# Product brief: wheeled CanSat rover

**Who and why**
- A university research group drops small robots by parachute and lets them find a goal alone, first by satellite position, then by camera.
- It builds five a year for its own experiments, spares included, with hand tools and small workshops.

**Must fit**
- Carrier tube: 146 mm inside diameter, 240 mm long, shared with the parachute and its wrap.
- Class limit: 1,050 g with the parachute.
- The group's own plug-in boards on 2.54 mm pins: computer (65 x 30 mm), satellite receiver, 920 MHz radio, and shock, pressure and motion sensors; and its camera (25 x 24 mm), on a flat cable.
- 7.4 V nominal supply, to suit the group's chargers.

**Must do**
- Land at 6 m/s, as in a 1.8 m drop, then drive away.
- Free itself from the parachute wrap without help.
- Recover if it comes to rest on its back.
- Travel at 0.4 m/s on firm level ground.
- Climb a 15 degree slope of dry sand.
- Clear 20 mm stones under the body, between the wheels.
- Run for 1.5 hours at a mean 6.5 W.

**Environment**
- Outdoors, 0 to 50 °C, in full sun.
- Dry, dusty ground. No flights in rain.

**Service**
- Any plug-in board can be changed in the field without soldering.
- One control on the rover cuts all power.

**Cost**
- Parts and outside work: 600 euros per rover at most.
- No budget for tooling that only pays back over hundreds.

The designer's answer:

**A tube, a fall and a drive**

The fall sets the structure. At 6 m/s, stopping within a stroke s takes a mean of v²/2s. With 5 mm of give that is 3,600 m/s², or 367 g. With 24 mm it is 750 m/s², or 76 g, and since foam pushes back harder as it closes, I take twice that: about 150 g. So I want thick, soft wheels, and mounts rated for 150 g across and along the axle.

Four wheels with their axles along the tube would have to share its 146 mm circle, so each could be at most 73 mm in diameter, touching, with no room for the wrap. With the axles across the tube, wheels 100 mm in diameter and 30 mm wide would leave only √(146² − 100²) − 60 = 46 mm between them for the body. Two wheels on one axle can be 126 mm. That leaves 10 mm all round for the wrap, and everything else packs inside the wheels' circle. On its back, such a rover can also use its own wheel torque to swing the body over. The price is that the body needs a tail to push against.

Each wheel is 30 mm wide, with 137 mm between them, so the rover is 197 mm wide and leaves 43 mm of the tube's length for the parachute. The cups in the wheels' middles end level with the wheel screws' heads, 7 mm inside the foam's outer face. Longer cups would leave the foam less stroke on a side landing, and proud ones would land before it. The wheels are closed-cell EVA foam, cut from 10 and 20 mm sheet and glued in pairs, with 20 ribs and 3 mm grooves. A moulded tyre would need a tool. Even a 1,000 euro tool, spread over a year's five rovers, takes 200 of the 600 euros. The same sum settles the rest: milled sheet, laser-cut and folded metal, turned parts and prints, none of which needs a mould.

**Keeping the landing out of the gearbox**

I estimate 0.58 kg between the wheels, so each hub sees 0.58 × 150 × 9.81 / 2, about 430 N. The wheel's middle lies 19 mm beyond the gearbox's boss. On a 4 mm shaft that is 430 × 19 / 6.3 mm³ = 1,300 MPa, and the shaft bends. So the shaft only drives.

An aluminium hub with a 9.92 mm spindle turns in an acetal sleeve, 11.5 mm long, inside a turned aluminium housing. The load sits 8 mm from the sleeve's middle, so its outer edge bears 430/(10 × 11.5) + 6 × 430 × 8/(10 × 11.5²), about 19 MPa. At 150 g along the axle, the sleeve's face takes 970 N, about 6 MPa. A side landing, square on the wheel, is harder: even with all of the foam's 7 mm it makes a mean of 0.66 × 2,570, about 1,700 N, or 10 MPa, and twice that at its peak. A slanted one also tilts the hub and loads the sleeve's edge more; that is to be tested. The hub's D-bore slides on the shaft with 0.1 mm of play. The plays inside and outside the sleeve add up to 0.16 mm, so the shaft may still flex slightly before the sleeve takes over. How much of the landing then reaches the shaft and gearbox is still to be worked out; if it is too much, the D-bore needs more play.

The motors are bought 25 mm gearmotors with 47:1 spur gears, end to end on the axle, so no belt or extra gear is needed. On a 15 degree slope, 0.7 kg needs 1.8 N for the climb and, with a rolling resistance of 0.2, 1.3 N for the sand. That is 3.1 × 0.063 / 2 = 0.10 N m per wheel, against 0.18 N m running and 0.5 N m at the current limit of 1.2 A. At 0.18 N m the motor still makes 120 × (1 − 0.18/0.55), about 80 rpm, or 0.53 m/s.

**The deck**

Two 3 mm polycarbonate plates, 41 mm apart, are joined by a folded aluminium channel at each end, which also carries a motor. Polycarbonate takes knocks, and it insulates the soldered underside of the board 5 mm above it. The lower plate guards the battery and motors. Its front edge stops 24 mm ahead of the axle, so its lower corner is 39 mm from the axle and the tyre can close by 24 mm there.

The battery is two 18650 cells, 7.4 V and 2.0 Ah, standing one above the other behind the motors. Laid flat it would reach 51.5 mm back, into the space where the tail folds. In front of the motors, its 100 g would move the centre of mass forward by 48 × 100/700 = 7 mm, and almost nothing would hold the tail down.

**A tail that packs**

A rigid tail long enough to be useful cannot enter the tube. With one hinge it could fold down beside the lower plate, but it would leave the wheels' circle at just under 70 mm. Two hinges give a 54 mm arm and a tip whose skid touches the ground about 40 mm behind the second hinge and 128 mm behind the axle. Springs open both joints, so the tail needs no motor.

With the wheels jammed and both motors at their limit, the skid carries (2 × 0.5 + 0.05)/0.128 = 8.2 N. The springs must not carry that, so each hinge opens against a solid stop. At the root, a printed wedge under the frame plate sees about 64 N. At the knee only 5 mm of lever is available, which makes about 66 N, so that stop is stainless steel. The hinges are bought butt hinges. The skid is a 0.5 mm polyester strip bent into a loop, so it slides and gives.

The deck then leans back 21 degrees. The camera is set 33 degrees down from the deck, so it looks 12 degrees below the horizon. Its post and head are printed in PETG, like the wheel cups and spring anchors. PLA would creep in the sun at 50 °C.

**Boards, leads and the parachute**

One carrier board, 118 x 70 mm, holds pin sockets for all the modules but the camera. The computer lies face down on its 40 pins. Motor leads run as twisted pairs down beside the frame plate and are taped under the motors. The camera's ribbon loops up beside its post. A slide switch works a transistor that cuts everything, and a separate arming plug feeds the motors and the parachute release.

For the release I choose a hot wire that melts the wrap's line. A servo and pin would add a moving joint for sand to jam. The 8 ohm wire draws 8.4/8 = 1.05 A on a full pack. It sits in a shut phenolic box, whose guide holes take the line's pull.

**Putting it together**

The tail goes on the frame plate first, then the battery, the two drives and the camera post. The carrier and the lower plate close the deck, and the modules plug in from above. Hubs and wheels come last: each hub is turned until it slides on the shaft's flat, a set screw holds its sleeve, and four screws hold the wheel. A wheel comes off by those four. Changing the battery means removing the lower plate and opening two ties. Plain ties would have to be cut, which invites charging it in place. But a landing on the folded tail can dent the cells, and a dented cell can catch fire on the charger. So I use releasable ties, 4.8 mm wide, that open by hand. At 150 g the battery pulls with 0.1 × 150 × 9.81 = 147 N, or 74 N on each tie, and they are rated for 200 N. The battery must come out to be looked over and charged, at the price of five screws each time, and of new ones once their nylon patches stop gripping.

**Check against the brief**

- Tube: met by the rover, 126 mm across and 197 mm long when packed. Whether the parachute fits in the 43 mm left over is to be tested.
- Mass: to be tested. I expect 700 g, which leaves 350 g for the parachute.
- Group's boards, 7.4 V supply: met.
- Landing: missed as yet. The 24 mm of stroke exists only toward the lower front, so the wrap must be slung to land it that way. Elsewhere the camera, boards and folded tail have 2 to 23 mm and will strike hard ground. On its side, the wheel screws' heads leave the foam only 7 mm of stroke, at best a mean of 262 g, and the mounts get more than their 150 g. So the sling must also hold the axle level. Where its lines are fixed and how long they are has to be worked out before release, and then tried in drops. The model lacks this sling.
- Release from the wrap: to be tested.
- Recovery from its back: to be tested.
- Speed: met, 0.53 m/s at running torque, and still 0.48 m/s with the battery down to 6.7 V, against 0.4 m/s.
- Slope: the torque is enough; grip in sand is to be tested.
- Stones: met under the plates, with 23 mm at the lower plate's rear edge. The tail has to slide over them, which is to be tested.
- Running time: met on the rated capacity, 14.8 Wh / 6.5 W = 2.3 h; at 0 °C to be tested.
- 0 to 50 °C, sun and dust: to be tested. The boards are open.
- Board changes: met, though the camera and the shock sensor must be unscrewed and the satellite receiver peeled off its foam pad.
- One control for power: met by the circuit, though its transistor and the carrier's other small parts are not drawn and must be given their places on the board.
- Cost: not costed. Parts and outside work have to be priced and added up against the 600 euros before anything is ordered. Sheet foam, prints, bought hinges and the absence of moulds serve it.

The main weakness is braking. The centre of mass is only about 7.5 mm behind the axle, so the tail is held down by 0.7 × 9.81 × 0.0075 = 0.05 N m. The rover must coast to a stop, with braking and reversing ramped at under 1 m/s². Braked on a downhill of more than about 6 degrees, it tips forward. Moving the battery further back would help, but the folded tail needs that space. So this stays open: to hold on a 15 degree downhill, the centre of mass must lie about 63 × tan 15° = 17 mm behind the axle. A weight on the tail that brings it there, and still packs, has to be worked out before release, together with springs that can hold it up: if the tail droops at its hinges, its weight rests on the ground and doesn't hold the body back.

design.py (build123d, millimetres) builds the pieces and their assembly, and ends with product, the parts list, where each made piece names the folder of its shop programs. Its other words: bodies: what moves as one, the first standing still; joins: how the copies of a body hold; joints: a tree, each at 0 in the pose drawn; holds_by: the pair that keeps a setting, or hand, or load; lifted: off the floor for this move; stops: copies that meet at the end of a range; rolls: how it runs on the floor; springs: their two ends; cables: drawn only; order: each copy with the way it comes from, and how far; show: about six seconds of the product at work; along: threaded on before the wire is fixed; in_place: wound, tied or threaded where it sits; yearly: how many are made in a year; spec: the ratings, loads, sizes and flows of such a product; drives: what moves each axis. Part 1 of 3:

FILE: design.py
"""Two-wheeled CanSat rover: two foam wheels, an open electronics deck and a sprung, two-jointed tail.

The deck's frame has its origin in the middle of the axle, x to the right, y forward and z up through the boards.
"""
from math import acos, asin, atan2, cos, degrees, hypot, pi, radians, sin, sqrt

from build123d import *


# Holes for screws
M2_CLEAR, M3_CLEAR = 2.4, 3.4
WASHER_T = 0.5                      # ISO 7089 and DIN 137 M3
BUTTON_H, BUTTON_FLAT = 1.65, 2.3   # ISO 7380 M3: height of the head, and the flat on its top
M2_NUT_H = 1.6                      # ISO 4032
CLINCH_HOLE = 4.2                   # M3 self-clinching nut
INSERT_D, INSERT_L = 4, 5           # M3 heat-set insert; those in the tail are as long as its plates are thick

# Wheels
WHEEL_D, WHEEL_GAP = 126, 137
INNER_TYRE_T, OUTER_TYRE_T = 10, 20
RIBS, RIB_W, RIB_PHASE = 20, 8.4, 4.5
GROOVE_DEPTH, GROOVE_FLOOR, GROOVE_R = 3, 6.4, 2
CUP_D, CUP_BORE = 42, 36
CUP_WEB = 3
TYRE_BORE = CUP_D + 0.2             # room for the glue

# The hub turns in a long acetal sleeve, which takes the landing off the gearbox's shaft: load, tilt and thrust
SLEEVE_BORE, SLEEVE_L, SLEEVE_FLANGE, SLEEVE_PLAY, END_PLAY = 10, 11.5, 1.5, 0.08, 0.2
SLEEVE_GROOVE, SLEEVE_GROOVE_W, SLEEVE_GROOVE_Z, SET_SCREW_L = 21, 3.15, 5, 5       # the set screw's tip lies in the groove, whichever way the sleeve is turned
CLIP_GROOVE, CLIP_GROOVE_W, CLIP_LIP = 8, 1.1, 1.2      # DIN 6799 8
SHOULDER_D, SHOULDER_L = 18, 0.5
SHAFT_PLAY, DRIVE_L, RELIEF_D = 0.1, 8, 5       # the D-bore slides on the shaft, and takes only torque from it
HUB_D, HUB_T, HUB_CIRCLE, HUB_SCREWS, HUB_GAP = 30, 4.5, 24, 4, 1.3
PILOT_D, PILOT_L, PILOT_PLAY = 10, 1.5, 0.3
HOUSING_D, HOUSING_BORE, HOUSING_FLOOR, SPIGOT_D, SPIGOT_L = 31, 24, 2, 10, 1.8
LEAD_IN = 0.3
SPINDLE_D, SLEEVE_D = SLEEVE_BORE - SLEEVE_PLAY, HOUSING_BORE - SLEEVE_PLAY
SPINDLE_L = CLIP_LIP + CLIP_GROOVE_W + SLEEVE_L + END_PLAY
FLANGE_Z = SPINDLE_L + SHOULDER_L
HUB_L = FLANGE_Z + HUB_T
SLEEVE_Z = HOUSING_FLOOR + HUB_GAP + CLIP_LIP + CLIP_GROOVE_W + END_PLAY / 2
HOUSING_L = SLEEVE_Z + SLEEVE_L - SLEEVE_FLANGE
SET_SCREW_Z = SLEEVE_Z + SLEEVE_GROOVE_Z

# Gearmotor, 25 mm class: shaft 4 with a flat at 3.5, boss 7, two M3 holes 17 apart
GEARBOX_D, GEARBOX_L, CAN_D, CAN_L = 25, 21, 24.4, 31
BOSS_D, BOSS_L, FACE_HOLES = 7, 2.5, 17
SHAFT_D, SHAFT_L, SHAFT_FLAT, FLAT_L = 4, 12, 3.5, 8
TAG_SPAN, TAG_L = 17, 4
MOTOR_X = 62                        # the gearbox faces, either side of the middle
TAPE_X, TAPE_W, TAPE_T, PAIR_R = 26, 9, 0.2, 1.6        # binds a motor's leads to its can
PAIR_DROP = CAN_D / 2 + PAIR_R

# Frame
PLATE_T = 3                         # all clear plates
FRAME_Z, FRAME_W, FRAME_FRONT, FRAME_REAR = 13, 112, 35, -38
TAB_W, TAB_REAR = 80, -54
FRAME_TOP = FRAME_Z + PLATE_T
CORNER_R, INSIDE_R = 4, 2
CORD_HOLES, CORD_HOLE_D = [(-20, -50), (20, -50)], 2.5      # for the line that ties the parachute's wrap
BRACKET_T, BRACKET_R, BRACKET_W, BRACKET_H, BRACKET_LEG = 2, 2, 52, 41, 20
SPIGOT_HOLE = SPIGOT_D + 0.3
RELIEF_W, RELIEF_DEPTH, RELIEF_R = 20, 5, 1     # the upper flange's gap for the gearbox
BRACKET_SCREW_X, BRACKET_SCREW_Y = 50, 18
BRACKET_SCREWS = [(i * BRACKET_SCREW_X, j * BRACKET_SCREW_Y) for i in (-1, 1) for j in (-1, 1)]
LOWER_TOP = FRAME_Z - BRACKET_H
LOWER_Z = LOWER_TOP - PLATE_T
LOWER_FRONT, LOWER_REAR = 24, -27.5     # the front stays out of the tyres' stroke
TONGUE_W, TONGUE_REAR = 40, -31     # the folded tail lies against it, clear of the battery
HOUSING_X = MOTOR_X + BRACKET_T
HUB_X = HOUSING_X + HOUSING_FLOOR + HUB_GAP
WEB_X = HUB_X + HUB_L
CUP_L = WEB_X + CUP_WEB + WASHER_T + BUTTON_H - WHEEL_GAP / 2       # level with the wheel screws' heads, so that the foam lands first

# Battery: two 18650 cells in a sleeve, tied under the frame plate behind the motors
BATTERY_L, BATTERY_H, BATTERY_T, BATTERY_Y = 70, 37, 19, -24
BATTERY_Z = (FRAME_Z + LOWER_TOP) / 2
PAD_L, PAD_W, PAD_T = 36, 12, 3
BATTERY_STOPS = [(i * (BATTERY_L / 2 + 3.7), BATTERY_Y + 1.5) for i in (-1, 1)]
TIE_X, TIE_W, TIE_T = 26, 4.8, 1.3      # the ties' heads stay clear of the folded arm
SLOT_W, SLOT_REAR = 6, -45
TIE_SEAT = BATTERY_T / 2 + sqrt(SLOT_W ** 2 - TIE_W ** 2) / 2      # from the battery's middle to the centres of the slots' ends

# Line cutter for the parachute wrap: a shut phenolic box on the lower plate, between the two plates
# The line runs through two guide holes, which take its pull, and between them through the coil.
CUTTER_AT, CUTTER_SPAN, CUTTER_BOLT_SPAN = (-26, 15.5), 14, 26
SHIELD_L, SHIELD_W, SHIELD_T = 32, 16, 1.5
GUARD_T, GUARD_ROOM, GUIDE_D = 5, (20, 11), 1.5
TERMINAL_Y, COIL_Y, COIL_D, COIL_L = -2.3, 2.6, 2.4, 12
CUTTER_WIRE, LUG_T, LUG_L = 0.2, 0.5, 9
GUARD_Z = LOWER_TOP + SHIELD_T
LID_Z = GUARD_Z + GUARD_T
CUTTER_Z, LUG_Z = LID_Z - M2_NUT_H, LID_Z + SHIELD_T + M2_NUT_H       # wire and lug are each clamped between metal only
NOTCH_X, NOTCH_W, NOTCH_DEPTH = -22, 30, 9      # in the frame plate's front edge: a finger each side of the cutter's plug

# Tail: two stock butt hinges, 25 x 24 x 1.2, with holes on 15 x 13. Both plates hang under the leaves;
# from the root's nuts to the skid their underside is smooth, and slides over an edge.
HINGE_L, HINGE_LEAF, LEAF_T, HINGE_PIN, MID_KNUCKLE = 25, 12, 1.2, 2, 10
HINGE_PITCH, HINGE_REACH = 15, 6.5
KNUCKLE_R = HINGE_PIN / 2 + LEAF_T
TAIL_TOP, TAIL_UNDER = HINGE_PIN / 2, HINGE_PIN / 2 - PLATE_T       # the plates' faces, from the line of the pins
# At stall the skid carries 8.2 N: 64 N on the root's stop and 20 MPa in the frame plate, 66 N on the knee's stop and 15 MPa in the arm.
PACKING_T, WEDGE_W, WEDGE_START = 1, 8, 7       # the root block is glued between plate and hinge, and its wedge stops the swinging leaf
KNEE_STOP_T, KNEE_STOP_REACH, KNEE_STOP_W = 1.5, 5, 7       # a steel plate on the arm's leaf, whose tongue stops the tip's
ROOT_Y, ROOT_Z, TAIL_ANGLE = -43, FRAME_Z - PACKING_T - KNUCKLE_R, 12.5
ARM_L, ARM_W, ARM_ROOT_W, ARM_ROOT_L = 54, 25, 42, 21
KNUCKLE_GAP = 2.6                   # plates begin behind a knuckle
TIP_L, TIP_R, TIP_SCREW = 38.5, 8, 21
KNEE_PACKED = 82                    # under the wrap, the tip lies along the lower plate
LOOP_W, LOOP_T = 20, 0.5
LOOP_START = HINGE_LEAF + 0.3       # the hinge's leaf keeps the strip from turning on its screw
LOOP_GLUED = 4                      # the strip's lower end, glued under the tip
LOOP_SOLE, LOOP_SOLE_R, LOOP_CROWN_R, LOOP_NECK_R, LOOP_SLOPE, LOOP_LAND = 40.5, 13, 9, 5, 68, 0.6
EYE_H, EYE_TAB, EYE_NOSE, EYE_HOLE, EYE_BODY, EYE_REACH = 5, 1.6, 3.6, 1.6, 7, 5       # spring anchors
PEG_D, PEG_PLAY = 3, 0.15
ROOT_EYE_Y, ARM_EYE_AT, ARM_EYE_SPAN, ARM_EYE_BODY = -54, ARM_L - 9, 9.6, 6
ROOT_SPRING_D, ROOT_SPRING_WIRE, KNEE_SPRING_D, KNEE_SPRING_WIRE = 8, 0.7, 5.5, 0.6

# Carrier board and what stands on it
PIN, PIN_W, PIN_HOLE = 2.54, 0.64, 1            # 0.1 inch headers
SOCKET_H, HEADER_H, BOARD_T, LEAD_L = 8.5, 2.5, 1.6, 2.8
GRIP = 0.02                         # by which a socket's contacts close on a pin, plug, card or ribbon
SPACER_H = 5
CARRIER_X, CARRIER_Y, CARRIER_R = (-58, 60), (-36, 34), 1
CARRIER_Z = FRAME_TOP + SPACER_H
CARRIER_TOP = CARRIER_Z + BOARD_T
STACK_H = SOCKET_H + HEADER_H
MODULE_Z = CARRIER_TOP + STACK_H
SPACERS, SPACER_HOLE, STANDOFF_HOLE = [(28.5, 12.5), (36.5, -31.5), (-36, 20), (-39, -26)], 2.2, 3.2

# Raspberry Pi Zero W, face down: 65 x 30, holes on 58 x 23, 2 x 20 pins
PI_AT, PI_SIZE, PI_HOLES, PI_T = (-25.2, 16.6), (65, 30), (58, 23), 1.4
PI_HDMI_X, PI_USB_X, PI_CARD_Y = -20.1, (8.9, 21.5), -1.9
PI_TEST_PADS = [(-23.3, 13), (-21.1, 12.8), (-24.2, 5.8), (-27.9, 2.8), (-25.4, 2.8), (-25.4, 0.2), (-25.4, -3.1), (-25.4, -6.3), (-23, 1), (-23, -1.7),
                (-23, -5.1), (-23, -7.8), (-15.4, -7.4), (4.4, 8.8), (7.7, 13), (9.5, 13), (13.7, 8.8), (15.3, 12.6), (21.5, 11.3), (21.5, 8.8)]
PI_SMALL_PADS = [(10.1, -3.2), (10.6, -4.2), (11.8, -3.7), (13.3, -3.3), (13.4, -4.3), (14.6, -4), (10.9, -6.9), (13.1, -6.9)]
PI_SQUARE_PADS, PAD_H = [(30.3, 6.5), (28.8, 2.5), (30.3, -1)], 0.1
# Modules: the middle of each board, and its size
RADIO_AT, RADIO_SIZE = (-39.6, -20.2), (40, 30)
BRIDGE_AT, BRIDGE_SIZE = (-7.1, -12.1), (23, 15.2)
DRIVER_AT, DRIVER_SIZE = (17.8, -16.9), (15.4, 10.2)
GPS_AT, GPS_SIZE = (47, -17.7), (25.4, 34.3)
SHOCK_AT, SHOCK_SIZE, SHOCK_HOLES = (35.5, 21.7), (19, 23), (10.2, 17.8)
PRESSURE_AT, PRESSURE_SIZE = (53.5, 26.2), (10, 15.4)
INERTIAL_AT, INERTIAL_SIZE = (54.4, 10), (12.8, 16.5)
SHOCK_HOLES_X = -0.9
SHOCK_SCREW = (SHOCK_AT[0] + SHOCK_HOLES_X - SHOCK_HOLES[0] / 2, SHOCK_AT[1] + SHOCK_HOLES[1] / 2)
# The computer rests on two standoffs, and the shock sensor is screwed to a third.
STANDOFFS = [*[(PI_AT[0] + i * PI_HOLES[0] / 2, PI_AT[1] + PI_HOLES[1] / 2) for i in (-1, 1)], SHOCK_SCREW]
RADIO_MODULE_AT, RADIO_LIFT, RADIO_MODULE_T, RADIO_SCREW = (-3.1, -0.2), 2, 0.8, (11.2, 7)
GPS_PATCH_AT, GPS_CAN_H = (0.7, -0.3), 2.2
GPS_PAD_AT, GPS_PAD_L, GPS_PAD_T = (3, -7), 16, 10      # foam under the receiver's free end

# Pin strips: module, its middle, the strip's middle on the module, angle, pins in a row, rows
STRIPS = [
    ("Computer", PI_AT, (0, -PI_HOLES[1] / 2), 0, 20, 2),
    ("Radio", RADIO_AT, (-2.8, 5 * PIN), 0, 10, 1),
    ("Radio", RADIO_AT, (-2.8, -5 * PIN), 0, 10, 1),
    ("Bridge", BRIDGE_AT, (1.3, 2.5 * PIN), 0, 8, 1),
    ("Bridge", BRIDGE_AT, (1.3, -2.5 * PIN), 0, 8, 1),
    ("Driver", DRIVER_AT, (0, -1.5 * PIN), 0, 6, 1),
    ("Driver", DRIVER_AT, (0, 1.5 * PIN), 180, 6, 1),
    ("GPS", GPS_AT, (0, 15.2), 0, 9, 1),
    ("Shock", SHOCK_AT, (8.2, 0), -90, 6, 1),
    ("Pressure", PRESSURE_AT, (-3.3, 0), -90, 6, 1),
    ("Inertial", INERTIAL_AT, (-4.9, -0.5), -90, 5, 1),
]

# Leaded parts: middle of the row of leads, angle, number of leads, pitch, hole
# The battery's plug has three ways, the motors' two, and the arming plug is of another series: none goes into another's socket and does harm.
PLUG_Y, PLUG_PITCH, ARMING_PITCH = -32.7, 2.5, 2        # JST EH and PH
LEADED = {
    "C1": ((6.2, -25), 90, 2, 2.5, 0.8),
    "C2": ((31, 2.6), -90, 2, 3.5, 0.8),
    "C3": ((19.8, 9.8), 90, 2, 2.5, 0.8),
    "C4": ((43.5, 5), 90, 2, 2.5, 0.8),
    "C5": ((-51, -2), 0, 2, 2.5, 0.8),
    "C6": ((30.5, -7), 90, 2, 5, 0.8),
    "D1": ((31, -19.8), 90, 2, PIN, 0.9),
    "D2": ((17, 4), 90, 2, PIN, 0.9),
    "U1": ((-5, -25.5), 0, 3, PIN, 1.1),
    "U2": ((23.6, 3.3), -90, 3, 2.29, 1.1),
    "F1": ((23, -27), 180, 2, 12.7, 1.2),
    "SW1": ((9.4, PLUG_Y), 0, 3, PIN, 1),
    "J1": ((28.6, PLUG_Y), 0, 3, PLUG_PITCH, 1),
    "J2": ((-2.2, PLUG_Y), 0, 2, PLUG_PITCH, 1),
    "J3": ((18.8, PLUG_Y), 0, 2, PLUG_PITCH, 1),
    "J4": ((-13.5, PLUG_Y), 0, 4, ARMING_PITCH, 0.75),      # arming plug
    "J5": ((NOTCH_X, 30.5), 0, 2, PLUG_PITCH, 1),     # on the underside
}
PLUG_BODIES = {PLUG_PITCH: (2.5, 3.8), ARMING_PITCH: (1.95, 4.5)}        # a socket's length beyond each end pin, and its width
PLUG_H, PLUG_WALL, PLUG_FLOOR, PLUG_CAP = 6, 0.6, 1.5, 2
LEAD_D, LEAD_BEND, TWIST, TWIST_STEP = 1.3, 5, 60, 6        # AWG 22; degrees of twist in each step
FUSE_D, FUSE_L, FUSE_Z = 4.5, 14.5, 2.8     # 2AG cartridge
CLIP_W, CLIP_T = 3, 0.3
SWITCH_SIZE, SWITCH_KNOB, SWITCH_TRAVEL = (10, 4.4, 6), (3, 2.4), 2.4

# Camera: board 25 x 24, holes on 21 x 12.5. Its frame lies in the pivot: y along the lens, z up the board
PIVOT_Y, PIVOT_Z, CAMERA_DIP = 39.5, 23.2, 33
CAMERA_SIZE, CAMERA_HOLES, CAMERA_T, CAMERA_DROP = (25, 24), (21, 12.5), 1, 1.5
HEAD_REACH, HEAD_T, HEAD_H, CAMERA_SPACER = 11, 2.5, 17.5, 1.5
POST_W, KNUCKLE_D, MOUNT_GAP = 10, 9, 0.4
POST_FRONT, POST_FLANK_Z = 38, 6
POST_REAR, POST_SCREW_Y = 25.5, 30
POST_FOOT, POST_FOOT_Y = 12, 18     # the leg slants back to its foot, out of the tyres' stroke
KEY_W, KEY_H, KEY_PLAY = 2, 0.8, 0.3        # a rib and its groove hold the head's dip
CAMERA_Y = HEAD_REACH + HEAD_T + CAMERA_SPACER
CAMERA_SCREWS = [(i * CAMERA_HOLES[0] / 2, j * CAMERA_HOLES[1] / 2 - CAMERA_DROP) for i in (-1, 1) for j in (-1, 1)]
CAMERA_BOTTOM = CAMERA_HOLES[1] / 2 - CAMERA_DROP + 2 - CAMERA_SIZE[1]
LENS_Z, LENS_L = -CAMERA_HOLES[1] / 2 - CAMERA_DROP, 5
RIBBON_W, RIBBON_NARROW, RIBBON_T = 16, 11.5, 0.4       # 15 ways at 1 mm, 22 ways at 0.5 mm
RIBBON_Z, RIBBON_TURN = MODULE_Z - 0.6, 3

# The arm folds until it meets the lower plate's edge, and the tip until it meets the arm's end
TONGUE = Vector(ROOT_Y - TONGUE_REAR, ROOT_Z - LOWER_Z)
ROOT_FOLD = degrees(atan2(TONGUE.Y, TONGUE.X) + asin(TAIL_UNDER / TONGUE.length)) - TAIL_ANGLE
KNEE_FOLD = 180 + 2 * degrees(atan2(TAIL_UNDER, KNUCKLE_GAP))
ROOT_ON_DECK = Pos(0, ROOT_Y, ROOT_Z)
KNEE_ON_ARM = Pos(0, -ARM_L, 0)
TIP_MID = Pos(0, 0, TAIL_TOP - PLATE_T / 2)
KNEE_STOP_TOP = KNUCKLE_R + KNEE_STOP_T

# The deck leans back until the skid's sole lies on the floor.
AXLE_Z = WHEEL_D / 2
LOOP_MID = (PLATE_T + LOOP_T) / 2
SOLE = (ROOT_ON_DECK * Rot(TAIL_ANGLE, 0, 0) * KNEE_ON_ARM * TIP_MID * Pos(0, -LOOP_SOLE, LOOP_SOLE_R - LOOP_MID)).position
DECK_PITCH = degrees(asin((AXLE_Z - LOOP_SOLE_R - LOOP_T / 2) / SOLE.length) + atan2(SOLE.Z, -SOLE.Y))
LOOP_RISE = LOOP_SOLE_R + LOOP_LAND - 2 * LOOP_MID + LOOP_CROWN_R * cos(radians(LOOP_SLOPE)) - LOOP_NECK_R * (1 - cos(radians(LOOP_SLOPE)))
LOOP_RAMP = LOOP_RISE / sin(radians(LOOP_SLOPE))
LOOP_NECK = LOOP_SOLE + LOOP_SOLE_R - LOOP_CROWN_R - (LOOP_CROWN_R + LOOP_NECK_R) * sin(radians(LOOP_SLOPE)) - LOOP_RAMP * cos(radians(LOOP_SLOPE))

# Frames in the product
DECK = Pos(0, 0, AXLE_Z) * Rot(DECK_PITCH, 0, 0)
ROOT = DECK * ROOT_ON_DECK
ARM = ROOT * Rot(TAIL_ANGLE, 0, 0)
KNEE = ARM * KNEE_ON_ARM
CAMERA_ON_DECK = Pos(0, PIVOT_Y, PIVOT_Z) * Rot(-CAMERA_DIP, 0, 0)
CAMERA = DECK * CAMERA_ON_DECK
SIDES = [DECK * Rot(0, 0, 180) * Rot(0, 90, 0), DECK * Rot(0, 90, 0)]      # left, right: z outward, x down
FLIP = Rot(180, 0, 0)

# Each spring's hooks lie against the near sides of its two eyes.
EYE_Z, HOOK_SHIFT = EYE_H - EYE_TAB / 2, 0.3
ROOT_HOOKS = [(DECK * Pos(0, ROOT_EYE_Y - HOOK_SHIFT, FRAME_TOP + EYE_Z)).position,
              (ARM * Pos(0, ARM_EYE_SPAN / 2 - ARM_EYE_AT + HOOK_SHIFT, KNEE_STOP_TOP + EYE_Z)).position]
KNEE_HOOKS = [(ARM * Pos(0, -ARM_EYE_SPAN / 2 - ARM_EYE_AT - HOOK_SHIFT, KNEE_STOP_TOP + EYE_Z)).position,
              (KNEE * Pos(0, EYE_REACH - TIP_SCREW + HOOK_SHIFT, TAIL_TOP + LOOP_T + EYE_Z)).position]
ROOT_SPRING_L, KNEE_SPRING_L = ((b - a).length for a, b in (ROOT_HOOKS, KNEE_HOOKS))

UPWARD = (Align.CENTER, Align.CENTER, Align.MIN)


def block(size, at=(0, 0, 0), mode=Mode.ADD):
    """A box that stands on the point at."""
    with Locations(at):
        Box(*size, align=UPWARD, mode=mode)


def rod(d, h, at=(0, 0, 0), mode=Mode.ADD):
    """A cylinder that stands on the point at."""
    with Locations(at):
        Cylinder(d / 2, h, align=UPWARD, mode=mode)


def holes(d, points):
    """Round holes in the open sketch."""
    with Locations(*points):
        Circle(d / 2, mode=Mode.SUBTRACT)


def row(count, pitch):
    return [(k - (count - 1) / 2) * pitch for k in range(count)]


def strip_grid(count, rows):
    """The pins of a strip about its middle, in the order of their numbers."""
    return [(x, -y) for x in row(count, PIN) for y in row(rows, PIN)]


def module_pins(module):
    """The pins of a module about its middle, in the order of their numbers."""
    return [tuple((Pos(*at) * Rot(0, 0, angle) * Pos(*pin)).position)[:2]
            for name, _, at, angle, count, rows in STRIPS if name == module for pin in strip_grid(count, rows)]


def lead_points(ref):
    """Where the leads of a part pass through the carrier."""
    at, angle, count, pitch, _ = LEADED[ref]
    return [tuple((Pos(*at) * Rot(0, 0, angle) * Pos(x, 0)).position)[:2] for x in row(count, pitch)]


# ---------------------------------------------------------------- wheels and drives

def tyre_outline():
    r, floor = WHEEL_D / 2, WHEEL_D / 2 - GROOVE_DEPTH
    half = pi / RIBS - asin(RIB_W / 2 / r)
    lip = Vector(r * cos(half), r * sin(half))
    foot = Vector(floor, GROOVE_FLOOR / 2)
    out = lip + (lip - foot)
    with BuildSketch() as groove:
        Polygon((foot.X, -foot.Y), (out.X, -out.Y), (out.X, out.Y), (foot.X, foot.Y), align=None)
        fillet(groove.vertices().group_by(Axis.X)[0], GROOVE_R)
    with BuildSketch() as outline:
        Circle(r)
        with PolarLocations(0, RIBS, start_angle=180 / RIBS):
            add(groove.sketch, mode=Mode.SUBTRACT)
        Circle(TYRE_BORE / 2, mode=Mode.SUBTRACT)
    return outline.sketch


def make_outer_tyre():
    with BuildPart() as tyre:
        extrude(tyre_outline(), OUTER_TYRE_T)
    return tyre.part


def make_inner_tyre():
    with BuildPart() as tyre:
        extrude(tyre_outline(), INNER_TYRE_T)
    return tyre.part


HUB_HOLES = [tuple(place.position)[:2] for place in PolarLocations(HUB_CIRCLE / 2, HUB_SCREWS, start_angle=45)]


def make_hub_cup():
    with BuildPart() as cup:
        rod(CUP_D, CUP_L)
        rod(CUP_BORE, CUP_L, mode=Mode.SUBTRACT)
        inner, outer = cup.edges().filter_by(GeomType.CIRCLE).group_by(Axis.Z)
        chamfer([*inner, outer.sort_by(SortBy.LENGTH)[0]], 0.5)
        with BuildSketch(Plane.XY.offset(WEB_X - WHEEL_GAP / 2)):
            Circle(CUP_BORE / 2)
            holes(M3_CLEAR, HUB_HOLES)
        extrude(amount=CUP_WEB)
        rod(PILOT_D, PILOT_L + 0.3, (0, 0, WEB_X - WHEEL_GAP / 2), Mode.SUBTRACT)       # blind, so that no sand gets into the hub's bore
    return cup.part


# The hub's two sides as (radius, z): spindle and shoulder up to the rim; from the pilot's end down to the rim
SPINDLE_SIDE = [(SPINDLE_D / 2 - LEAD_IN, 0), (SPINDLE_D / 2, LEAD_IN), (SPINDLE_D / 2, SPINDLE_L), (SHOULDER_D / 2, SPINDLE_L), (SHOULDER_D / 2, FLANGE_Z),
                (HUB_D / 2 - LEAD_IN, FLANGE_Z), (HUB_D / 2, FLANGE_Z + LEAD_IN)]
PILOT_R = (PILOT_D - PILOT_PLAY) / 2
PILOT_SIDE = [(PILOT_R - LEAD_IN, HUB_L + PILOT_L), (PILOT_R, HUB_L + PILOT_L - LEAD_IN), (PILOT_R, HUB_L), (HUB_D / 2 - LEAD_IN, HUB_L), (HUB_D / 2, HUB_L - LEAD_IN)]
DRIVE_R, DRIVE_FLAT = (SHAFT_D + SHAFT_PLAY) / 2, SHAFT_FLAT - SHAFT_D / 2 + SHAFT_PLAY / 2


def make_shaft_hub():
    with BuildPart() as hub:
        with BuildSketch(Plane.XZ):
            Polygon((0, 0), *SPINDLE_SIDE, *reversed(PILOT_SIDE), (0, HUB_L + PILOT_L), align=None)
            with Locations((CLIP_GROOVE / 2, CLIP_LIP)):
                Rectangle(SPINDLE_D, CLIP_GROOVE_W, align=Align.MIN, mode=Mode.SUBTRACT)
            Polygon((0, 0), (DRIVE_R + LEAD_IN, 0), (0, DRIVE_R + LEAD_IN), align=None, mode=Mode.SUBTRACT)
        revolve(axis=Axis.Z)
        with BuildSketch():
            Circle(DRIVE_R)
            with Locations((DRIVE_FLAT, 0)):
                Rectangle(SHAFT_D, SHAFT_D, align=(Align.MIN, Align.CENTER), mode=Mode.SUBTRACT)
        extrude(amount=DRIVE_L, mode=Mode.SUBTRACT)
        rod(RELIEF_D, HUB_L, (0, 0, DRIVE_L), Mode.SUBTRACT)        # lets the broach out
        with BuildSketch(Plane.XY.offset(FLANGE_Z)), Locations(*HUB_HOLES):
            Circle(3 / 2)           # M3
        extrude(amount=HUB_T, mode=Mode.SUBTRACT)
    return hub.part


# The sleeve's outside as (radius, z), without its groove
SLEEVE_SIDE = [(SLEEVE_D / 2 - LEAD_IN, 0), (SLEEVE_D / 2, LEAD_IN), (SLEEVE_D / 2, SLEEVE_L - SLEEVE_FLANGE),
               (HOUSING_D / 2, SLEEVE_L - SLEEVE_FLANGE), (HOUSING_D / 2, SLEEVE_L)]


def make_bearing_sleeve():
    with BuildPart() as sleeve:
        with BuildSketch(Plane.XZ):
            Polygon((SLEEVE_BORE / 2, 0), *SLEEVE_SIDE, (SLEEVE_BORE / 2 + LEAD_IN, SLEEVE_L), (SLEEVE_BORE / 2, SLEEVE_L - LEAD_IN), align=None)
            with Locations((SLEEVE_GROOVE / 2, SLEEVE_GROOVE_Z)):
                Rectangle(SLEEVE_D, SLEEVE_GROOVE_W, align=(Align.MIN, Align.CENTER), mode=Mode.SUBTRACT)
        revolve(axis=Axis.Z)
    return sleeve.part


MOTOR_SCREWS = [(0, y) for y in row(2, FACE_HOLES)]


def make_bearing_housing():
    """Centred on the gearbox's boss and held by its two screws. The set screw looks down."""
    with BuildPart() as housing:
        rod(HOUSING_D, HOUSING_L)
        rod(SPIGOT_D, SPIGOT_L, (0, 0, -SPIGOT_L))
        rod(BOSS_D, HOUSING_L, (0, 0, -SPIGOT_L), Mode.SUBTRACT)
        rod(HOUSING_BORE, HOUSING_L, (0, 0, HOUSING_FLOOR), Mode.SUBTRACT)
        spigot, back, *_, mouth = housing.edges().filter_by(GeomType.CIRCLE).group_by(Axis.Z)
        chamfer([*spigot, back.sort_by(SortBy.LENGTH)[-1], *mouth], LEAD_IN)
        with BuildSketch(), Locations(*MOTOR_SCREWS):
            Circle(M3_CLEAR / 2)
        extrude(amount=HOUSING_FLOOR, mode=Mode.SUBTRACT)
        with Locations(Plane.YZ.location * Pos(0, SET_SCREW_Z)):
            Cylinder(3 / 2, HOUSING_D, align=UPWARD, mode=Mode.SUBTRACT)        # M3
    return housing.part


def make_gearmotor():
    """Gearbox, motor can, end cap and two solder tags; the origin lies in the mounting face."""
    rear = -GEARBOX_L - CAN_L
    with BuildPart() as case:
        rod(GEARBOX_D, GEARBOX_L, (0, 0, -GEARBOX_L))
        rod(CAN_D, CAN_L, (0, 0, rear))
        chamfer(case.edges().group_by(Axis.Z)[0] + case.edges().group_by(Axis.Z)[-1], 0.5)
        rod(BOSS_D - 0.02, BOSS_L)
        rod(6.4, 2, (0, 0, rear - 2))
        rod(SHAFT_D + 0.02, 10 + BOSS_L, (0, 0, -10), Mode.SUBTRACT)
        for y in row(2, FACE_HOLES):
            rod(3, 5, (0, y, -5), Mode.SUBTRACT)
        for x in row(2, FACE_HOLES):        # the sunk screws that close the gearbox
            rod(4.5, 0.4, (x, 0, -0.4), Mode.SUBTRACT)
        for y in row(2, TAG_SPAN):
            block((2.5, 0.5, TAG_L), (0, y, rear - TAG_L))
    return case.part


def make_gearmotor_shaft():
    with BuildPart() as shaft:
        rod(SHAFT_D - 0.02, SHAFT_L + 10, (0, 0, -10))
        chamfer(shaft.edges().group_by(Axis.Z)[-1], 0.3)
        block((2, SHAFT_D, FLAT_L), (SHAFT_FLAT - SHAFT_D / 2 + 1, 0, SHAFT_L - FLAT_L), Mode.SUBTRACT)
    return shaft.part


def make_motor_capacitor():
    with BuildPart() as capacitor:
        Cylinder(0.25, TAG_SPAN - 0.5, rotation=(90, 0, 0))
        rod(5, 2, (1.5, 0, -1))
    return capacitor.part


def make_lead_tape():
    """Wound round the motor's can and its pair of leads. x points down."""
    slant = Vector(1, 0).rotate(Axis.Z, degrees(acos((CAN_D / 2 - PAIR_R) / PAIR_DROP)))
    with BuildPart() as tape:
        with BuildSketch():
            for grow, mode in ((TAPE_T, Mode.ADD), (0, Mode.SUBTRACT)):
                can, pair = slant * (CAN_D / 2 + grow), Vector(PAIR_DROP, 0) + slant * (PAIR_R + grow)
                with BuildLine() as outline:
                    ThreePointArc(can, (-CAN_D / 2 - grow, 0), (can.X, -can.Y))
                    ThreePointArc(pair, (PAIR_DROP + PAIR_R + grow, 0), (pair.X, -pair.Y))
                    Line(can, pair)
                    Line((can.X, -can.Y), (pair.X, -pair.Y))
                make_face(outline.edges(), mode=mode)
        extrude(amount=TAPE_W)
    return tape.part


def make_motor_bracket():
    """A channel: the gearbox sits inside its web, and its flanges carry the two plates. x points down."""
    top, bottom, tip = -FRAME_Z, -LOWER_TOP, BRACKET_T - BRACKET_LEG
    with BuildPart() as bracket:
        with BuildSketch(Plane.XZ) as section:
            with Locations((top, tip)):
                Rectangle(BRACKET_H, BRACKET_LEG, align=Align.MIN)
            fillet(section.vertices().group_by(Axis.Y)[-1], BRACKET_R + BRACKET_T)
            with Locations(((top + bottom) / 2, tip)):
                RectangleRounded(BRACKET_H - 2 * BRACKET_T, -2 * tip, BRACKET_R, mode=Mode.SUBTRACT)
        extrude(amount=BRACKET_W / 2, both=True)
        fillet(bracket.edges().filter_by(Axis.X).group_by(Axis.Z)[0], INSIDE_R)
        with BuildSketch(Plane.XY.offset(BRACKET_T)):
            with Locations((top, 0)):
                RectangleRounded(2 * RELIEF_DEPTH, RELIEF_W, RELIEF_R)
            Circle(SPIGOT_HOLE / 2)
            with GridLocations(0, FACE_HOLES, 1, 2):
                Circle(M3_CLEAR / 2)
        extrude(amount=-BRACKET_LEG, mode=Mode.SUBTRACT)
        with BuildSketch(Plane.YZ), Locations((0, BRACKET_SCREW_X - MOTOR_X)), GridLocations(2 * BRACKET_SCREW_Y, 0, 2, 1):
            Circle(CLINCH_HOLE / 2)
        extrude(amount=BRACKET_H, both=True, mode=Mode.SUBTRACT)
    return bracket.part


# ---------------------------------------------------------------- frame and battery

ROOT_SCREWS = [(x, ROOT_Y + HINGE_REACH) for x in row(2, HINGE_PITCH)]
TERMINAL_HOLES, BOLT_HOLES = ([(x, TERMINAL_Y) for x in row(2, span)] for span in (CUTTER_SPAN, CUTTER_BOLT_SPAN))
TERMINALS, CUTTER_BOLTS = ([(CUTTER_AT[0] + x, CUTTER_AT[1] + y) for x, y in points] for points in (TERMINAL_HOLES, BOLT_HOLES))


def make_frame_plate():
    with BuildPart() as plate:
        with BuildSketch() as outline:
            with Locations((0, FRAME_FRONT)):
                RectangleRounded(FRAME_W, FRAME_FRONT - FRAME_REAR, CORNER_R, align=(Align.CENTER, Align.MAX))
                RectangleRounded(TAB_W, FRAME_FRONT - TAB_REAR, CORNER_R, align=(Align.CENTER, Align.MAX))
            fillet([v for v in outline.vertices() if abs(abs(v.X) - TAB_W / 2) + abs(v.Y - FRAME_REAR) < 0.01], INSIDE_R)
            with Locations((NOTCH_X, FRAME_FRONT)):
                RectangleRounded(NOTCH_W, 2 * NOTCH_DEPTH, CORNER_R, mode=Mode.SUBTRACT)
            for x in (-TIE_X, TIE_X):
                with Locations((x, (SLOT_REAR + SLOT_W / 2 + BATTERY_Y - TIE_SEAT) / 2)):
                    SlotCenterToCenter(BATTERY_Y - TIE_SEAT - SLOT_REAR - SLOT_W / 2, SLOT_W, rotation=90, mode=Mode.SUBTRACT)
                holes(SLOT_W, [(x, BATTERY_Y + TIE_SEAT)])
            holes(M3_CLEAR, [*BRACKET_SCREWS, *ROOT_SCREWS, (0, POST_SCREW_Y)])
            holes(M2_CLEAR, SPACERS)
            holes(CORD_HOLE_D, CORD_HOLES)
            holes(PEG_D, [(0, ROOT_EYE_Y + EYE_REACH)])
        extrude(amount=PLATE_T)
    return plate.part


def make_lower_plate():
    """Guards the battery and the motors on landing."""
    with BuildPart() as plate:
        with BuildSketch() as outline:
            with Locations((0, LOWER_FRONT)):
                RectangleRounded(FRAME_W, LOWER_FRONT - LOWER_REAR, CORNER_R, align=(Align.CENTER, Align.MAX))
                RectangleRounded(TONGUE_W, LOWER_FRONT - TONGUE_REAR, 1, align=(Align.CENTER, Align.MAX))
            fillet([v for v in outline.vertices() if abs(abs(v.X) - TONGUE_W / 2) + abs(v.Y - LOWER_REAR) < 0.01], INSIDE_R)
            holes(M3_CLEAR, [*BRACKET_SCREWS, *BATTERY_STOPS, (0, POST_FOOT_Y)])
            holes(M2_CLEAR, CUTTER_BOLTS)
        extrude(amount=PLATE_T)
    return plate.part


def make_battery():
    with BuildPart() as battery:
        with BuildSketch(Plane.YZ):
            SlotOverall(BATTERY_H, BATTERY_T, rotation=90)
        extrude(amount=BATTERY_L / 2, both=True)
        fillet(battery.edges().filter_by(Plane.YZ).filter_by(lambda e: abs(e.center().X) > 1), 1.5)
    return battery.part


def make_battery_pad():
    with BuildPart() as pad:
        with BuildSketch():
            RectangleRounded(PAD_L, PAD_W, 2)
        extrude(amount=PAD_T)
    return pad.part


def make_battery_tie():
    """Drawn tight over the frame plate and round the battery, about the battery's middle."""
    top, bottom = FRAME_TOP - BATTERY_Z, -BATTERY_H / 2
    with BuildPart() as tie:
        with BuildSketch(Plane.YZ):
            for grow, mode in ((TIE_T, Mode.ADD), (0, Mode.SUBTRACT)):
                with Locations((0, bottom + BATTERY_T / 2)):
                    Rectangle(BATTERY_T + 2 * grow, top - bottom - BATTERY_T / 2 + grow, align=(Align.CENTER, Align.MIN), mode=mode)
                    Circle(BATTERY_T / 2 + grow, mode=mode)
        extrude(amount=TIE_W / 2, both=True)
        block((8, 6, 7), (0, -BATTERY_T / 2 - 3, 6))        # the head, with the lever that opens it
    return tie.part


def make_cutter_shield():
    """Floor and lid of the line cutter; the lid carries the terminals."""
    with BuildPart() as shield:
        with BuildSketch():
            RectangleRounded(SHIELD_L, SHIELD_W, INSIDE_R)
            holes(M2_CLEAR, TERMINAL_HOLES + BOLT_HOLES)
        extrude(amount=SHIELD_T)
    return shield.part


def make_cutter_guard():
    with BuildPart() as guard:
        with BuildSketch():
            RectangleRounded(SHIELD_L, SHIELD_W, INSIDE_R)
            RectangleRounded(*GUARD_ROOM, INSIDE_R, mode=Mode.SUBTRACT)
            holes(M2_CLEAR, BOLT_HOLES)
        extrude(amount=GUARD_T)
        with Locations((0, COIL_Y, GUARD_T / 2)):
            Cylinder(GUIDE_D / 2, SHIELD_L, rotation=(0, 90, 0), mode=Mode.SUBTRACT)
    return guard.part


def make_cutter_wire():
    with BuildPart() as wire:
        with BuildSketch():
            with Locations(*[(x, TERMINAL_Y) for x in row(2, COIL_L - CUTTER_WIRE)]):
                Rectangle(CUTTER_WIRE, COIL_Y - TERMINAL_Y, align=(Align.CENTER, Align.MIN))
            with Locations(*TERMINAL_HOLES):
                Circle(1.6)
            holes(2.1, TERMINAL_HOLES)
        extrude(amount=-CUTTER_WIRE)
        with Locations((0, COIL_Y, GUARD_Z + GUARD_T / 2 - CUTTER_Z)):
            Cylinder(COIL_D / 2, COIL_L, rotation=(0, 90, 0))
            Cylinder(COIL_D / 2 - CUTTER_WIRE, COIL_L, rotation=(0, 90, 0), mode=Mode.SUBTRACT)
    return wire.part


def make_ring_lug():
    with BuildPart() as lug:
        with BuildSketch():
            Circle(2.3)
            Rectangle(2.6, LUG_L, align=(Align.CENTER, Align.MAX))
            Circle(1.1, mode=Mode.SUBTRACT)
        extrude(amount=LUG_T)
        with BuildSketch(Plane.XZ.offset(LUG_L)), Locations((0, 1.3)):
            Circle(1.2)
        extrude(amount=-4)
    return lug.part


# ---------------------------------------------------------------- tail

def hinge_leaf(way, knuckles):
    """A leaf that reaches along way x y, with its back up and its knuckles, (middle, length), below."""
    with BuildPart() as leaf:
        with BuildSketch(Plane.XY.offset(KNUCKLE_R)):
            with Locations((0, way * (HINGE_LEAF + KNUCKLE_GAP) / 2)):
                Rectangle(HINGE_L, HINGE_LEAF - KNUCKLE_GAP)
            for x, length in knuckles:
                with Locations((x, way * KNUCKLE_GAP / 2)):
                    Rectangle(length, KNUCKLE_GAP)
            holes(3.2, [(x, way * HINGE_REACH) for x in row(2, HINGE_PITCH)])
        extrude(amount=-LEAF_T)
        for x, length in knuckles:
            with Locations((x, 0, 0)):
                Cylinder(KNUCKLE_R, length, rotation=(0, 90, 0))
        if way > 0:
            Cylinder(HINGE_PIN / 2 - 0.04, HINGE_L, rotation=(0, 90, 0))
        else:
            Cylinder(HINGE_PIN / 2, HINGE_L, rotation=(0, 90, 0), mode=Mode.SUBTRACT)
    return leaf.part


def make_hinge_pin_leaf():
    outer = (HINGE_L - MID_KNUCKLE) / 2 - 0.1
    return hinge_leaf(1, [(x, outer) for x in row(2, HINGE_L - outer)])


def make_hinge_swing_leaf():
    return hinge_leaf(-1, [(0, MID_KNUCKLE)])


ARM_ROOT_SCREWS = [(x, -HINGE_REACH) for x in row(2, HINGE_PITCH)]
ARM_KNEE_SCREWS = [(x, HINGE_REACH - ARM_L) for x in row(2, HINGE_PITCH)]
TIP_KNEE_SCREWS = ARM_ROOT_SCREWS
TIP_INSERTS = [*TIP_KNEE_SCREWS, (0, -TIP_SCREW)]


def make_root_block():
    """About the root's pin: a packing for the fixed leaf, and a wedge under the frame plate's edge, between the arm's screws."""
    top, end = FRAME_Z - ROOT_Z, TAB_REAR - ROOT_Y
    start = Vector(-WEDGE_START, KNUCKLE_R).rotate(Axis.Z, TAIL_ANGLE)
    slope = Vector(-1, 0).rotate(Axis.Z, TAIL_ANGLE)
    over = KNUCKLE_R + 0.2
    with BuildPart() as root:
        with BuildSketch(Plane.XY.offset(top)):
            with Locations((0, KNUCKLE_GAP)):
                RectangleRounded(HINGE_L, HINGE_LEAF - KNUCKLE_GAP, 1, align=(Align.CENTER, Align.MIN))
            holes(M3_CLEAR, [(x, HINGE_REACH) for x in row(2, HINGE_PITCH)])
        extrude(amount=-PACKING_T)
        with BuildSketch(Plane.YZ):
            Polygon((KNUCKLE_GAP, top), (end, top), start + slope * ((end - start.X) / slope.X), start, (start.X + 2, over), (KNUCKLE_GAP, over), align=None)
        extrude(amount=WEDGE_W / 2, both=True)
    return root.part


def make_knee_stop():
    """About the knee's pin; the tongue lies between the tip's washers."""
    with BuildPart() as stop:
        with BuildSketch() as outline:
            with Locations((0, HINGE_LEAF)):
                Rectangle(HINGE_L, HINGE_LEAF + KNUCKLE_R, align=(Align.CENTER, Align.MAX))
                Rectangle(KNEE_STOP_W, HINGE_LEAF + KNEE_STOP_REACH, align=(Align.CENTER, Align.MAX))
            fillet(outline.vertices(), 1)
            holes(M3_CLEAR, [(x, HINGE_REACH) for x in row(2, HINGE_PITCH)])
            holes(PEG_D, [(0, ARM_L - ARM_EYE_AT)])
        extrude(amount=KNEE_STOP_T)
    return stop.part


def make_tail_arm():
    with BuildPart() as arm:
        with BuildSketch() as outline:
            with Locations((0, -KNUCKLE_GAP)):
                RectangleRounded(ARM_ROOT_W, ARM_ROOT_L - KNUCKLE_GAP, CORNER_R, align=(Align.CENTER, Align.MAX))
                Rectangle(ARM_W, ARM_L - 2 * KNUCKLE_GAP, align=(Align.CENTER, Align.MAX))
            fillet([v for v in outline.vertices() if abs(abs(v.X) - ARM_W / 2) + abs(v.Y + ARM_ROOT_L) < 0.01], 3)
            fillet(outline.vertices().group_by(Axis.Y)[0], 1)
            holes(M3_CLEAR, ARM_ROOT_SCREWS)
            holes(INSERT_D, ARM_KNEE_SCREWS)
        extrude(amount=PLATE_T)
    return arm.part


def make_tail_tip():
    with BuildPart() as tip:
        with BuildSketch() as outline:
            with Locations((0, -KNUCKLE_GAP)):
                Rectangle(ARM_W, TIP_L - KNUCKLE_GAP, align=(Align.CENTER, Align.MAX))
            fillet(outline.vertices().group_by(Axis.Y)[0], TIP_R)
            fillet(outline.vertices().group_by(Axis.Y)[-1], 1)
            holes(INSERT_D, TIP_INSERTS)
        extrude(amount=PLATE_T)
    return tip.part


def make_skid_loop():
    """A strip that leaves the tip's underside, rolls up and over, and comes back along its top. The origin is at the knee, in the tip's mid-plane."""
    with BuildPart() as loop:
        with BuildSketch(Plane.YZ):
            with BuildLine():
                under = Line((-LOOP_GLUED, -LOOP_MID), (-LOOP_SOLE, -LOOP_MID))
                sole = JernArc(under @ 1, under % 1, LOOP_SOLE_R, -90)
                land = Line(sole @ 1, sole @ 1 + (sole % 1) * LOOP_LAND)
                crown = JernArc(land @ 1, land % 1, LOOP_CROWN_R, -90 - LOOP_SLOPE)
                ramp = Line(crown @ 1, crown @ 1 + (crown % 1) * LOOP_RAMP)
                neck = JernArc(ramp @ 1, ramp % 1, LOOP_NECK_R, LOOP_SLOPE)
                Line(neck @ 1, (-LOOP_START, LOOP_MID))
            trace(line_width=LOOP_T)
        extrude(amount=LOOP_W / 2, both=True)
        rod(M3_CLEAR, PLATE_T, (0, -TIP_SCREW, 0), Mode.SUBTRACT)
    return loop.part


def spring_eye(body_d, eyes, peg):
    """A round block with a tab on its top, and a hole for a spring's hook at each y of eyes. It has a peg for a plate of thickness peg, or a screw hole."""
    with BuildPart() as eye:
        rod(body_d, EYE_H)
        with BuildSketch(Plane.XY.offset(EYE_H)):
            for y in eyes:
                with Locations((0, y / 2)):
                    SlotCenterToCenter(abs(y) + 0.8, EYE_NOSE, rotation=90)
            holes(EYE_HOLE, [(0, y) for y in eyes])
        extrude(amount=-EYE_TAB)
        if peg:
            rod(PEG_D - PEG_PLAY, peg - 0.2, (0, 0, 0.2 - peg))
            chamfer(eye.edges().group_by(Axis.Z)[0], 0.3)
        else:
            rod(M3_CLEAR, EYE_H, mode=Mode.SUBTRACT)
    return eye.part


def make_root_eye():
    return spring_eye(EYE_BODY, [-EYE_REACH], peg=PLATE_T)


def make_arm_eye():
    return spring_eye(ARM_EYE_BODY, row(2, ARM_EYE_SPAN), peg=KNEE_STOP_T)


def make_tip_eye():
    return spring_eye(EYE_BODY, [EYE_REACH], peg=None)


def make_root_spring():
    return ring(ROOT_SPRING_D, ROOT_SPRING_D - 2 * ROOT_SPRING_WIRE, ROOT_SPRING_L)


def make_knee_spring():
    return ring(KNEE_SPRING_D, KNEE_SPRING_D - 2 * KNEE_SPRING_WIRE, KNEE_SPRING_L)


# ---------------------------------------------------------------- camera

def post_outline():
    """The post from the side, about the pivot: a knuckle, a hollow flank and a leg between the two plates."""
    r = KNUCKLE_D / 2
    front, rear = POST_FRONT - PIVOT_Y, POST_REAR - PIVOT_Y
    heel, toe = (POST_FOOT_Y - PIVOT_Y + y for y in row(2, POST_FOOT))
    flank, floor = POST_FLANK_Z - PIVOT_Z, LOWER_TOP - PIVOT_Z
    chin = Vector(r, 0).rotate(Axis.Z, -40)
    with BuildSketch() as outline:
        with BuildLine():
            Polyline(chin, (0, 0), (-r + 0.2, 0), (-r + 0.2, FRAME_Z - PIVOT_Z), (rear, FRAME_Z - PIVOT_Z),
                     (rear, flank), (heel, floor + INSERT_L), (heel, floor), (toe, floor), (front, flank))
            TangentArc((front, flank), chin, tangent=(0, 1))
        make_face()
        Circle(r)
    return outline.sketch


def neck_outline(grow=0):
    with BuildSketch() as outline:
        Circle(KNUCKLE_D / 2 + grow)
        Rectangle(HEAD_REACH, KNUCKLE_D + 2 * grow, align=(Align.MIN, Align.CENTER))
    return outline.sketch


def make_camera_post():
    with BuildPart() as post:
        extrude(Plane.YZ * post_outline(), POST_W / 2, dir=(1, 0, 0), both=True)
        extrude(Plane.YZ * neck_outline(MOUNT_GAP).rotate(Axis.Z, -CAMERA_DIP), POST_W, dir=(1, 0, 0), mode=Mode.SUBTRACT)
        Box(2 * (KEY_H + 0.2), KNUCKLE_D + MOUNT_GAP, KEY_W + KEY_PLAY, rotation=(-CAMERA_DIP, 0, 0), mode=Mode.SUBTRACT)
        Cylinder(M3_CLEAR / 2, POST_W, rotation=(0, 90, 0), mode=Mode.SUBTRACT)
        for y, z in ((POST_FOOT_Y, LOWER_TOP), (POST_SCREW_Y, FRAME_Z - INSERT_L - 1)):
            rod(INSERT_D, INSERT_L + 1, (0, y - PIVOT_Y, z - PIVOT_Z), Mode.SUBTRACT)
    return post.part


def make_camera_head():
    with BuildPart() as head:
        extrude(Plane.YZ * neck_outline(), POST_W / 2, dir=(1, 0, 0), both=True)
        with BuildSketch(Plane.YZ):
            add(post_outline().rotate(Axis.Z, CAMERA_DIP))
            offset(amount=MOUNT_GAP)
        extrude(amount=-POST_W, mode=Mode.SUBTRACT)
        with BuildSketch(Plane.XZ.offset(-HEAD_REACH)):
            with Locations((0, -CAMERA_DROP)):
                RectangleRounded(CAMERA_SIZE[0] + 1, HEAD_H + 1, 2)
            holes(M2_CLEAR, CAMERA_SCREWS)
        extrude(amount=-HEAD_T)
        Box(2 * KEY_H, KNUCKLE_D - 0.6, KEY_W)
        Cylinder(M3_CLEAR / 2, POST_W, rotation=(0, 90, 0), mode=Mode.SUBTRACT)
        with BuildSketch(Plane.YZ.offset(POST_W / 2)):
            RegularPolygon(5.7 / 2, 6, major_radius=False)      # traps an M3 nut
        extrude(amount=-2.5, mode=Mode.SUBTRACT)
    return head.part


def make_camera_board():
    with BuildPart() as camera:
        with BuildSketch(Plane.XZ.offset(-CAMERA_Y)):
            with Locations((0, CAMERA_BOTTOM + CAMERA_SIZE[1] / 2)):
                RectangleRounded(*CAMERA_SIZE, 2)
            holes(2.2, CAMERA_SCREWS)
        extrude(amount=-CAMERA_T)
    return camera.part


def make_camera_lens():
    with BuildPart() as lens:
        block((8.5, 8.5, 3))
        rod(7.3, LENS_L)
        rod(2.5, 0.6, (0, 0, LENS_L - 0.6), Mode.SUBTRACT)
        block((7, 9, 1.2), (0, -8.5, 0))
    return lens.part


def make_camera_socket():
    with BuildPart() as socket:
        block((21, 2.5, 5.5))
        block((RIBBON_W, RIBBON_T - GRIP, 2.5), mode=Mode.SUBTRACT)
    return socket.part

def ribbon_section(left, right, along):
    left, right = Vector(left), Vector(right)
    half = (right - left).cross(Vector(along)).normalized() * (RIBBON_T / 2)
    return Face(Wire.make_polygon([left - half, right - half, right + half, left + half]))


def make_camera_ribbon():
    """Taped flat cable, in the deck's frame: down from the camera, two folds, up beside the post, a fold to the right, and a turn under itself into the computer.

    Its contacts lie on one face, which the turn brings toward the board at both ends.
    """
    half, y, z = RIBBON_W / 2, POST_FRONT + 1.5, -4
    near, far = 13.5, 13.5 + RIBBON_W
    socket = CAMERA_ON_DECK * Pos(0, CAMERA_Y - 1.25, CAMERA_BOTTOM)
    inside, mouth = (socket * Pos(0, 0, 2.5)).position, socket.position
    across, down, way = Vector(half, 0, 0), Vector(0, 0, -1), mouth - inside
    plug_x, turn_x, top = PI_AT[0] + PI_SIZE[0] / 2 - 2.5, 22.5, RIBBON_Z + RIBBON_TURN
    rear, front = (PI_AT[1] + side for side in row(2, RIBBON_NARROW))
    left, right = (Edge.make_spline([Vector(p) for p in edge], tangents=[Vector(0, 0, 1), Vector(0, -1, 0)]) for edge in (
        [(near, y, z), (11.5, 42, 13), (8.5, 44.5, 22), (7, 43.5, 30), (7.3, 37.5, 35), (9.5, 28, top)],
        [(far, y, z), (26.5, 42, 13), (22, 43, 22), (19.5, 42, 29), (19.5, 37.5, 34.6), (21.5, 28, top)]))
    arch = [(left @ t, right @ t, left % t + right % t) for t in (k / 12 for k in range(13))]
    with BuildPart() as ribbon:
        loft([ribbon_section(p - across, p + across, along) for p, along in
              ((inside, way), (mouth + way * 0.4, way), (Vector(0, y + 0.4, -2), way + down * 6), (Vector(0, y, z), down))], ruled=True)
        with BuildSketch(Plane.XZ.offset(-y)):
            Polygon((-half - RIBBON_T, z + 0.5), (half, z - RIBBON_W), (near, z - RIBBON_W), (far + 1, z + 0.5), align=None)
        extrude(amount=RIBBON_T, both=True)         # the folds lie double
        loft([ribbon_section(*station) for station in arch])
        with BuildSketch(Plane.XY.offset(top)):
            Polygon((9, 28.5), (turn_x - RIBBON_NARROW - 0.5, front), (turn_x - 0.5, rear), (turn_x, rear), (turn_x, front), (22, 28.5), align=None)
        extrude(amount=RIBBON_T, both=True)
        with BuildSketch(Plane.XZ.offset(-PI_AT[1])):
            with BuildLine():
                turn = JernArc((turn_x, top), (1, 0), RIBBON_TURN / 2, -180)
                Line(turn @ 1, (plug_x, RIBBON_Z))
            trace(line_width=RIBBON_T)
        extrude(amount=RIBBON_NARROW / 2, both=True)
    return ribbon.part


# ---------------------------------------------------------------- carrier board and its parts

def make_carrier_board():
    with BuildPart() as board:
        with BuildSketch():
            with Locations((CARRIER_X[0], CARRIER_Y[0])):
                RectangleRounded(CARRIER_X[1] - CARRIER_X[0], CARRIER_Y[1] - CARRIER_Y[0], CARRIER_R, align=Align.MIN)
            holes(SPACER_HOLE, SPACERS)
            holes(STANDOFF_HOLE, STANDOFFS)
            holes(PIN_HOLE, [(at[0] + x, at[1] + y) for module, at in {s[0]: s[1] for s in STRIPS}.items() for x, y in module_pins(module)])
            for ref, (*_, hole) in LEADED.items():
                holes(hole, lead_points(ref))
        extrude(amount=BOARD_T)
    return board.part


def make_pin_socket(count, rows):
    with BuildPart() as socket:
        block((count * PIN, rows * PIN, SOCKET_H))
        with Locations(*strip_grid(count, rows)):
            block((PIN_W - GRIP, PIN_W - GRIP, 6.5), (0, 0, SOCKET_H - 6.5), Mode.SUBTRACT)
            block((PIN_W, PIN_W, LEAD_L), (0, 0, -LEAD_L))
    return socket.part


def make_pin_header(count, rows):
    """The origin lies in the module's underside."""
    with BuildPart() as header:
        block((count * PIN, rows * PIN, HEADER_H), (0, 0, -HEADER_H))
        with Locations(*strip_grid(count, rows)):
            block((PIN_W, PIN_W, 6 + HEADER_H + LEAD_L), (0, 0, -6 - HEADER_H))
    return header.part


def leads(ref, top=0.5):
    """The leads of a part, from its body down through the carrier."""
    *_, count, pitch, hole = LEADED[ref]
    for x in row(count, pitch):
        rod(hole - 0.25, LEAD_L + top, (x, 0, -LEAD_L))


def can_capacitor(ref, d, h):
    with BuildPart() as can:
        rod(d, h)
        fillet(can.edges().filter_by(GeomType.CIRCLE), 0.5)
        with Locations((0, 0, 1.8)):
            Torus(d / 2 + 0.2, 0.5, mode=Mode.SUBTRACT)
        leads(ref)
    return can.part


def make_motor_rail_capacitor():
    return can_capacitor("C1", 6.3, 11)


def make_logic_rail_capacitor():
    return can_capacitor("C2", 8, 11.5)


def dipped_capacitor(ref, size, lift):
    with BuildPart() as bead:
        block(size, (0, 0, lift))
        fillet(bead.edges(), size[1] * 0.45)
        leads(ref, lift + size[2] / 2)
    return bead.part


def make_small_capacitor():
    return dipped_capacitor("C3", (4.2, 2.2, 4), 1)


def make_large_capacitor():
    return dipped_capacitor("C6", (7.6, 3.6, 7.5), 2)


def make_lamp():
    with BuildPart() as lamp:
        rod(5, 8.6)
        fillet(lamp.edges().group_by(Axis.Z)[-1], 2.4)
        rod(5.8, 1)
        leads("D1")
    return lamp.part


def make_converter():
    with BuildPart() as converter:
        block((14, 7.6, 10.1))
        fillet(converter.edges().filter_by(Axis.Z), 0.5)
        leads("U1")
    return converter.part


def make_regulator():
    with BuildPart() as regulator:
        block((6.5, 2.3, 6), (0, 0, 2.5))
        block((5.3, 0.5, 7.3), (0, 0.9, 2.5))
        leads("U2", 3)
    return regulator.part


def make_fuse():
    with BuildPart() as fuse:
        Cylinder(FUSE_D / 2 - 0.15, FUSE_L, rotation=(0, 90, 0))
        with GridLocations(FUSE_L - CLIP_W, 0, 2, 1):
            Cylinder(FUSE_D / 2, CLIP_W, rotation=(0, 90, 0))
    return fuse.part


def make_fuse_clip():
    """Two springy jaws round one cap of the fuse, about the clip's solder pin."""
    start = (FUSE_L - LEADED["F1"][3]) / 2
    with BuildPart() as clip:
        with BuildSketch(Plane.YZ.offset(start)):
            with Locations((0, FUSE_Z)):
                Circle(FUSE_D / 2 + CLIP_T)
                Circle((FUSE_D - GRIP) / 2, mode=Mode.SUBTRACT)
                Rectangle(FUSE_D - 0.6, FUSE_D, align=(Align.CENTER, Align.MIN), mode=Mode.SUBTRACT)
            Rectangle(3, FUSE_Z - FUSE_D / 2, align=(Align.CENTER, Align.MIN))
        extrude(amount=-CLIP_W)
        block((CLIP_T, 0.9, LEAD_L), (0, 0, -LEAD_L))
    return clip.part


def make_switch_case():
    with BuildPart() as case:
        block(SWITCH_SIZE)
        block((SWITCH_KNOB[0] + SWITCH_TRAVEL, SWITCH_KNOB[1] + 0.1, 3), (0, 0, SWITCH_SIZE[2] - 3), Mode.SUBTRACT)
        block((SWITCH_KNOB[0] + SWITCH_TRAVEL, SWITCH_KNOB[1] + 1.1, 1.1), (0, 0, SWITCH_SIZE[2] - 3), Mode.SUBTRACT)
        leads("SW1")
    return case.part


def make_switch_knob():
    with BuildPart() as knob:
        block((*SWITCH_KNOB, 6))
        block((SWITCH_KNOB[0], SWITCH_KNOB[1] + 1, 1))
        for x in row(2, 1):
            block((0.4, SWITCH_KNOB[1], 0.3), (x, 0, 5.7), Mode.SUBTRACT)
    return knob.part


def plug_size(ref):
    *_, ways, pitch, _ = LEADED[ref]
    end, width = PLUG_BODIES[pitch]
    return (ways - 1) * pitch + 2 * end, width


def make_socket(ref):
    length, width = plug_size(ref)
    with BuildPart() as socket:
        block((length, width, PLUG_H))
        block((length - 2 * PLUG_WALL - GRIP, width - 2 * PLUG_WALL, PLUG_H), (0, 0, PLUG_FLOOR), Mode.SUBTRACT)
        block((3, 1, PLUG_H), (0, 0.2 - width / 2, PLUG_FLOOR + 1), Mode.SUBTRACT)      # keyway
        leads(ref)
    return socket.part
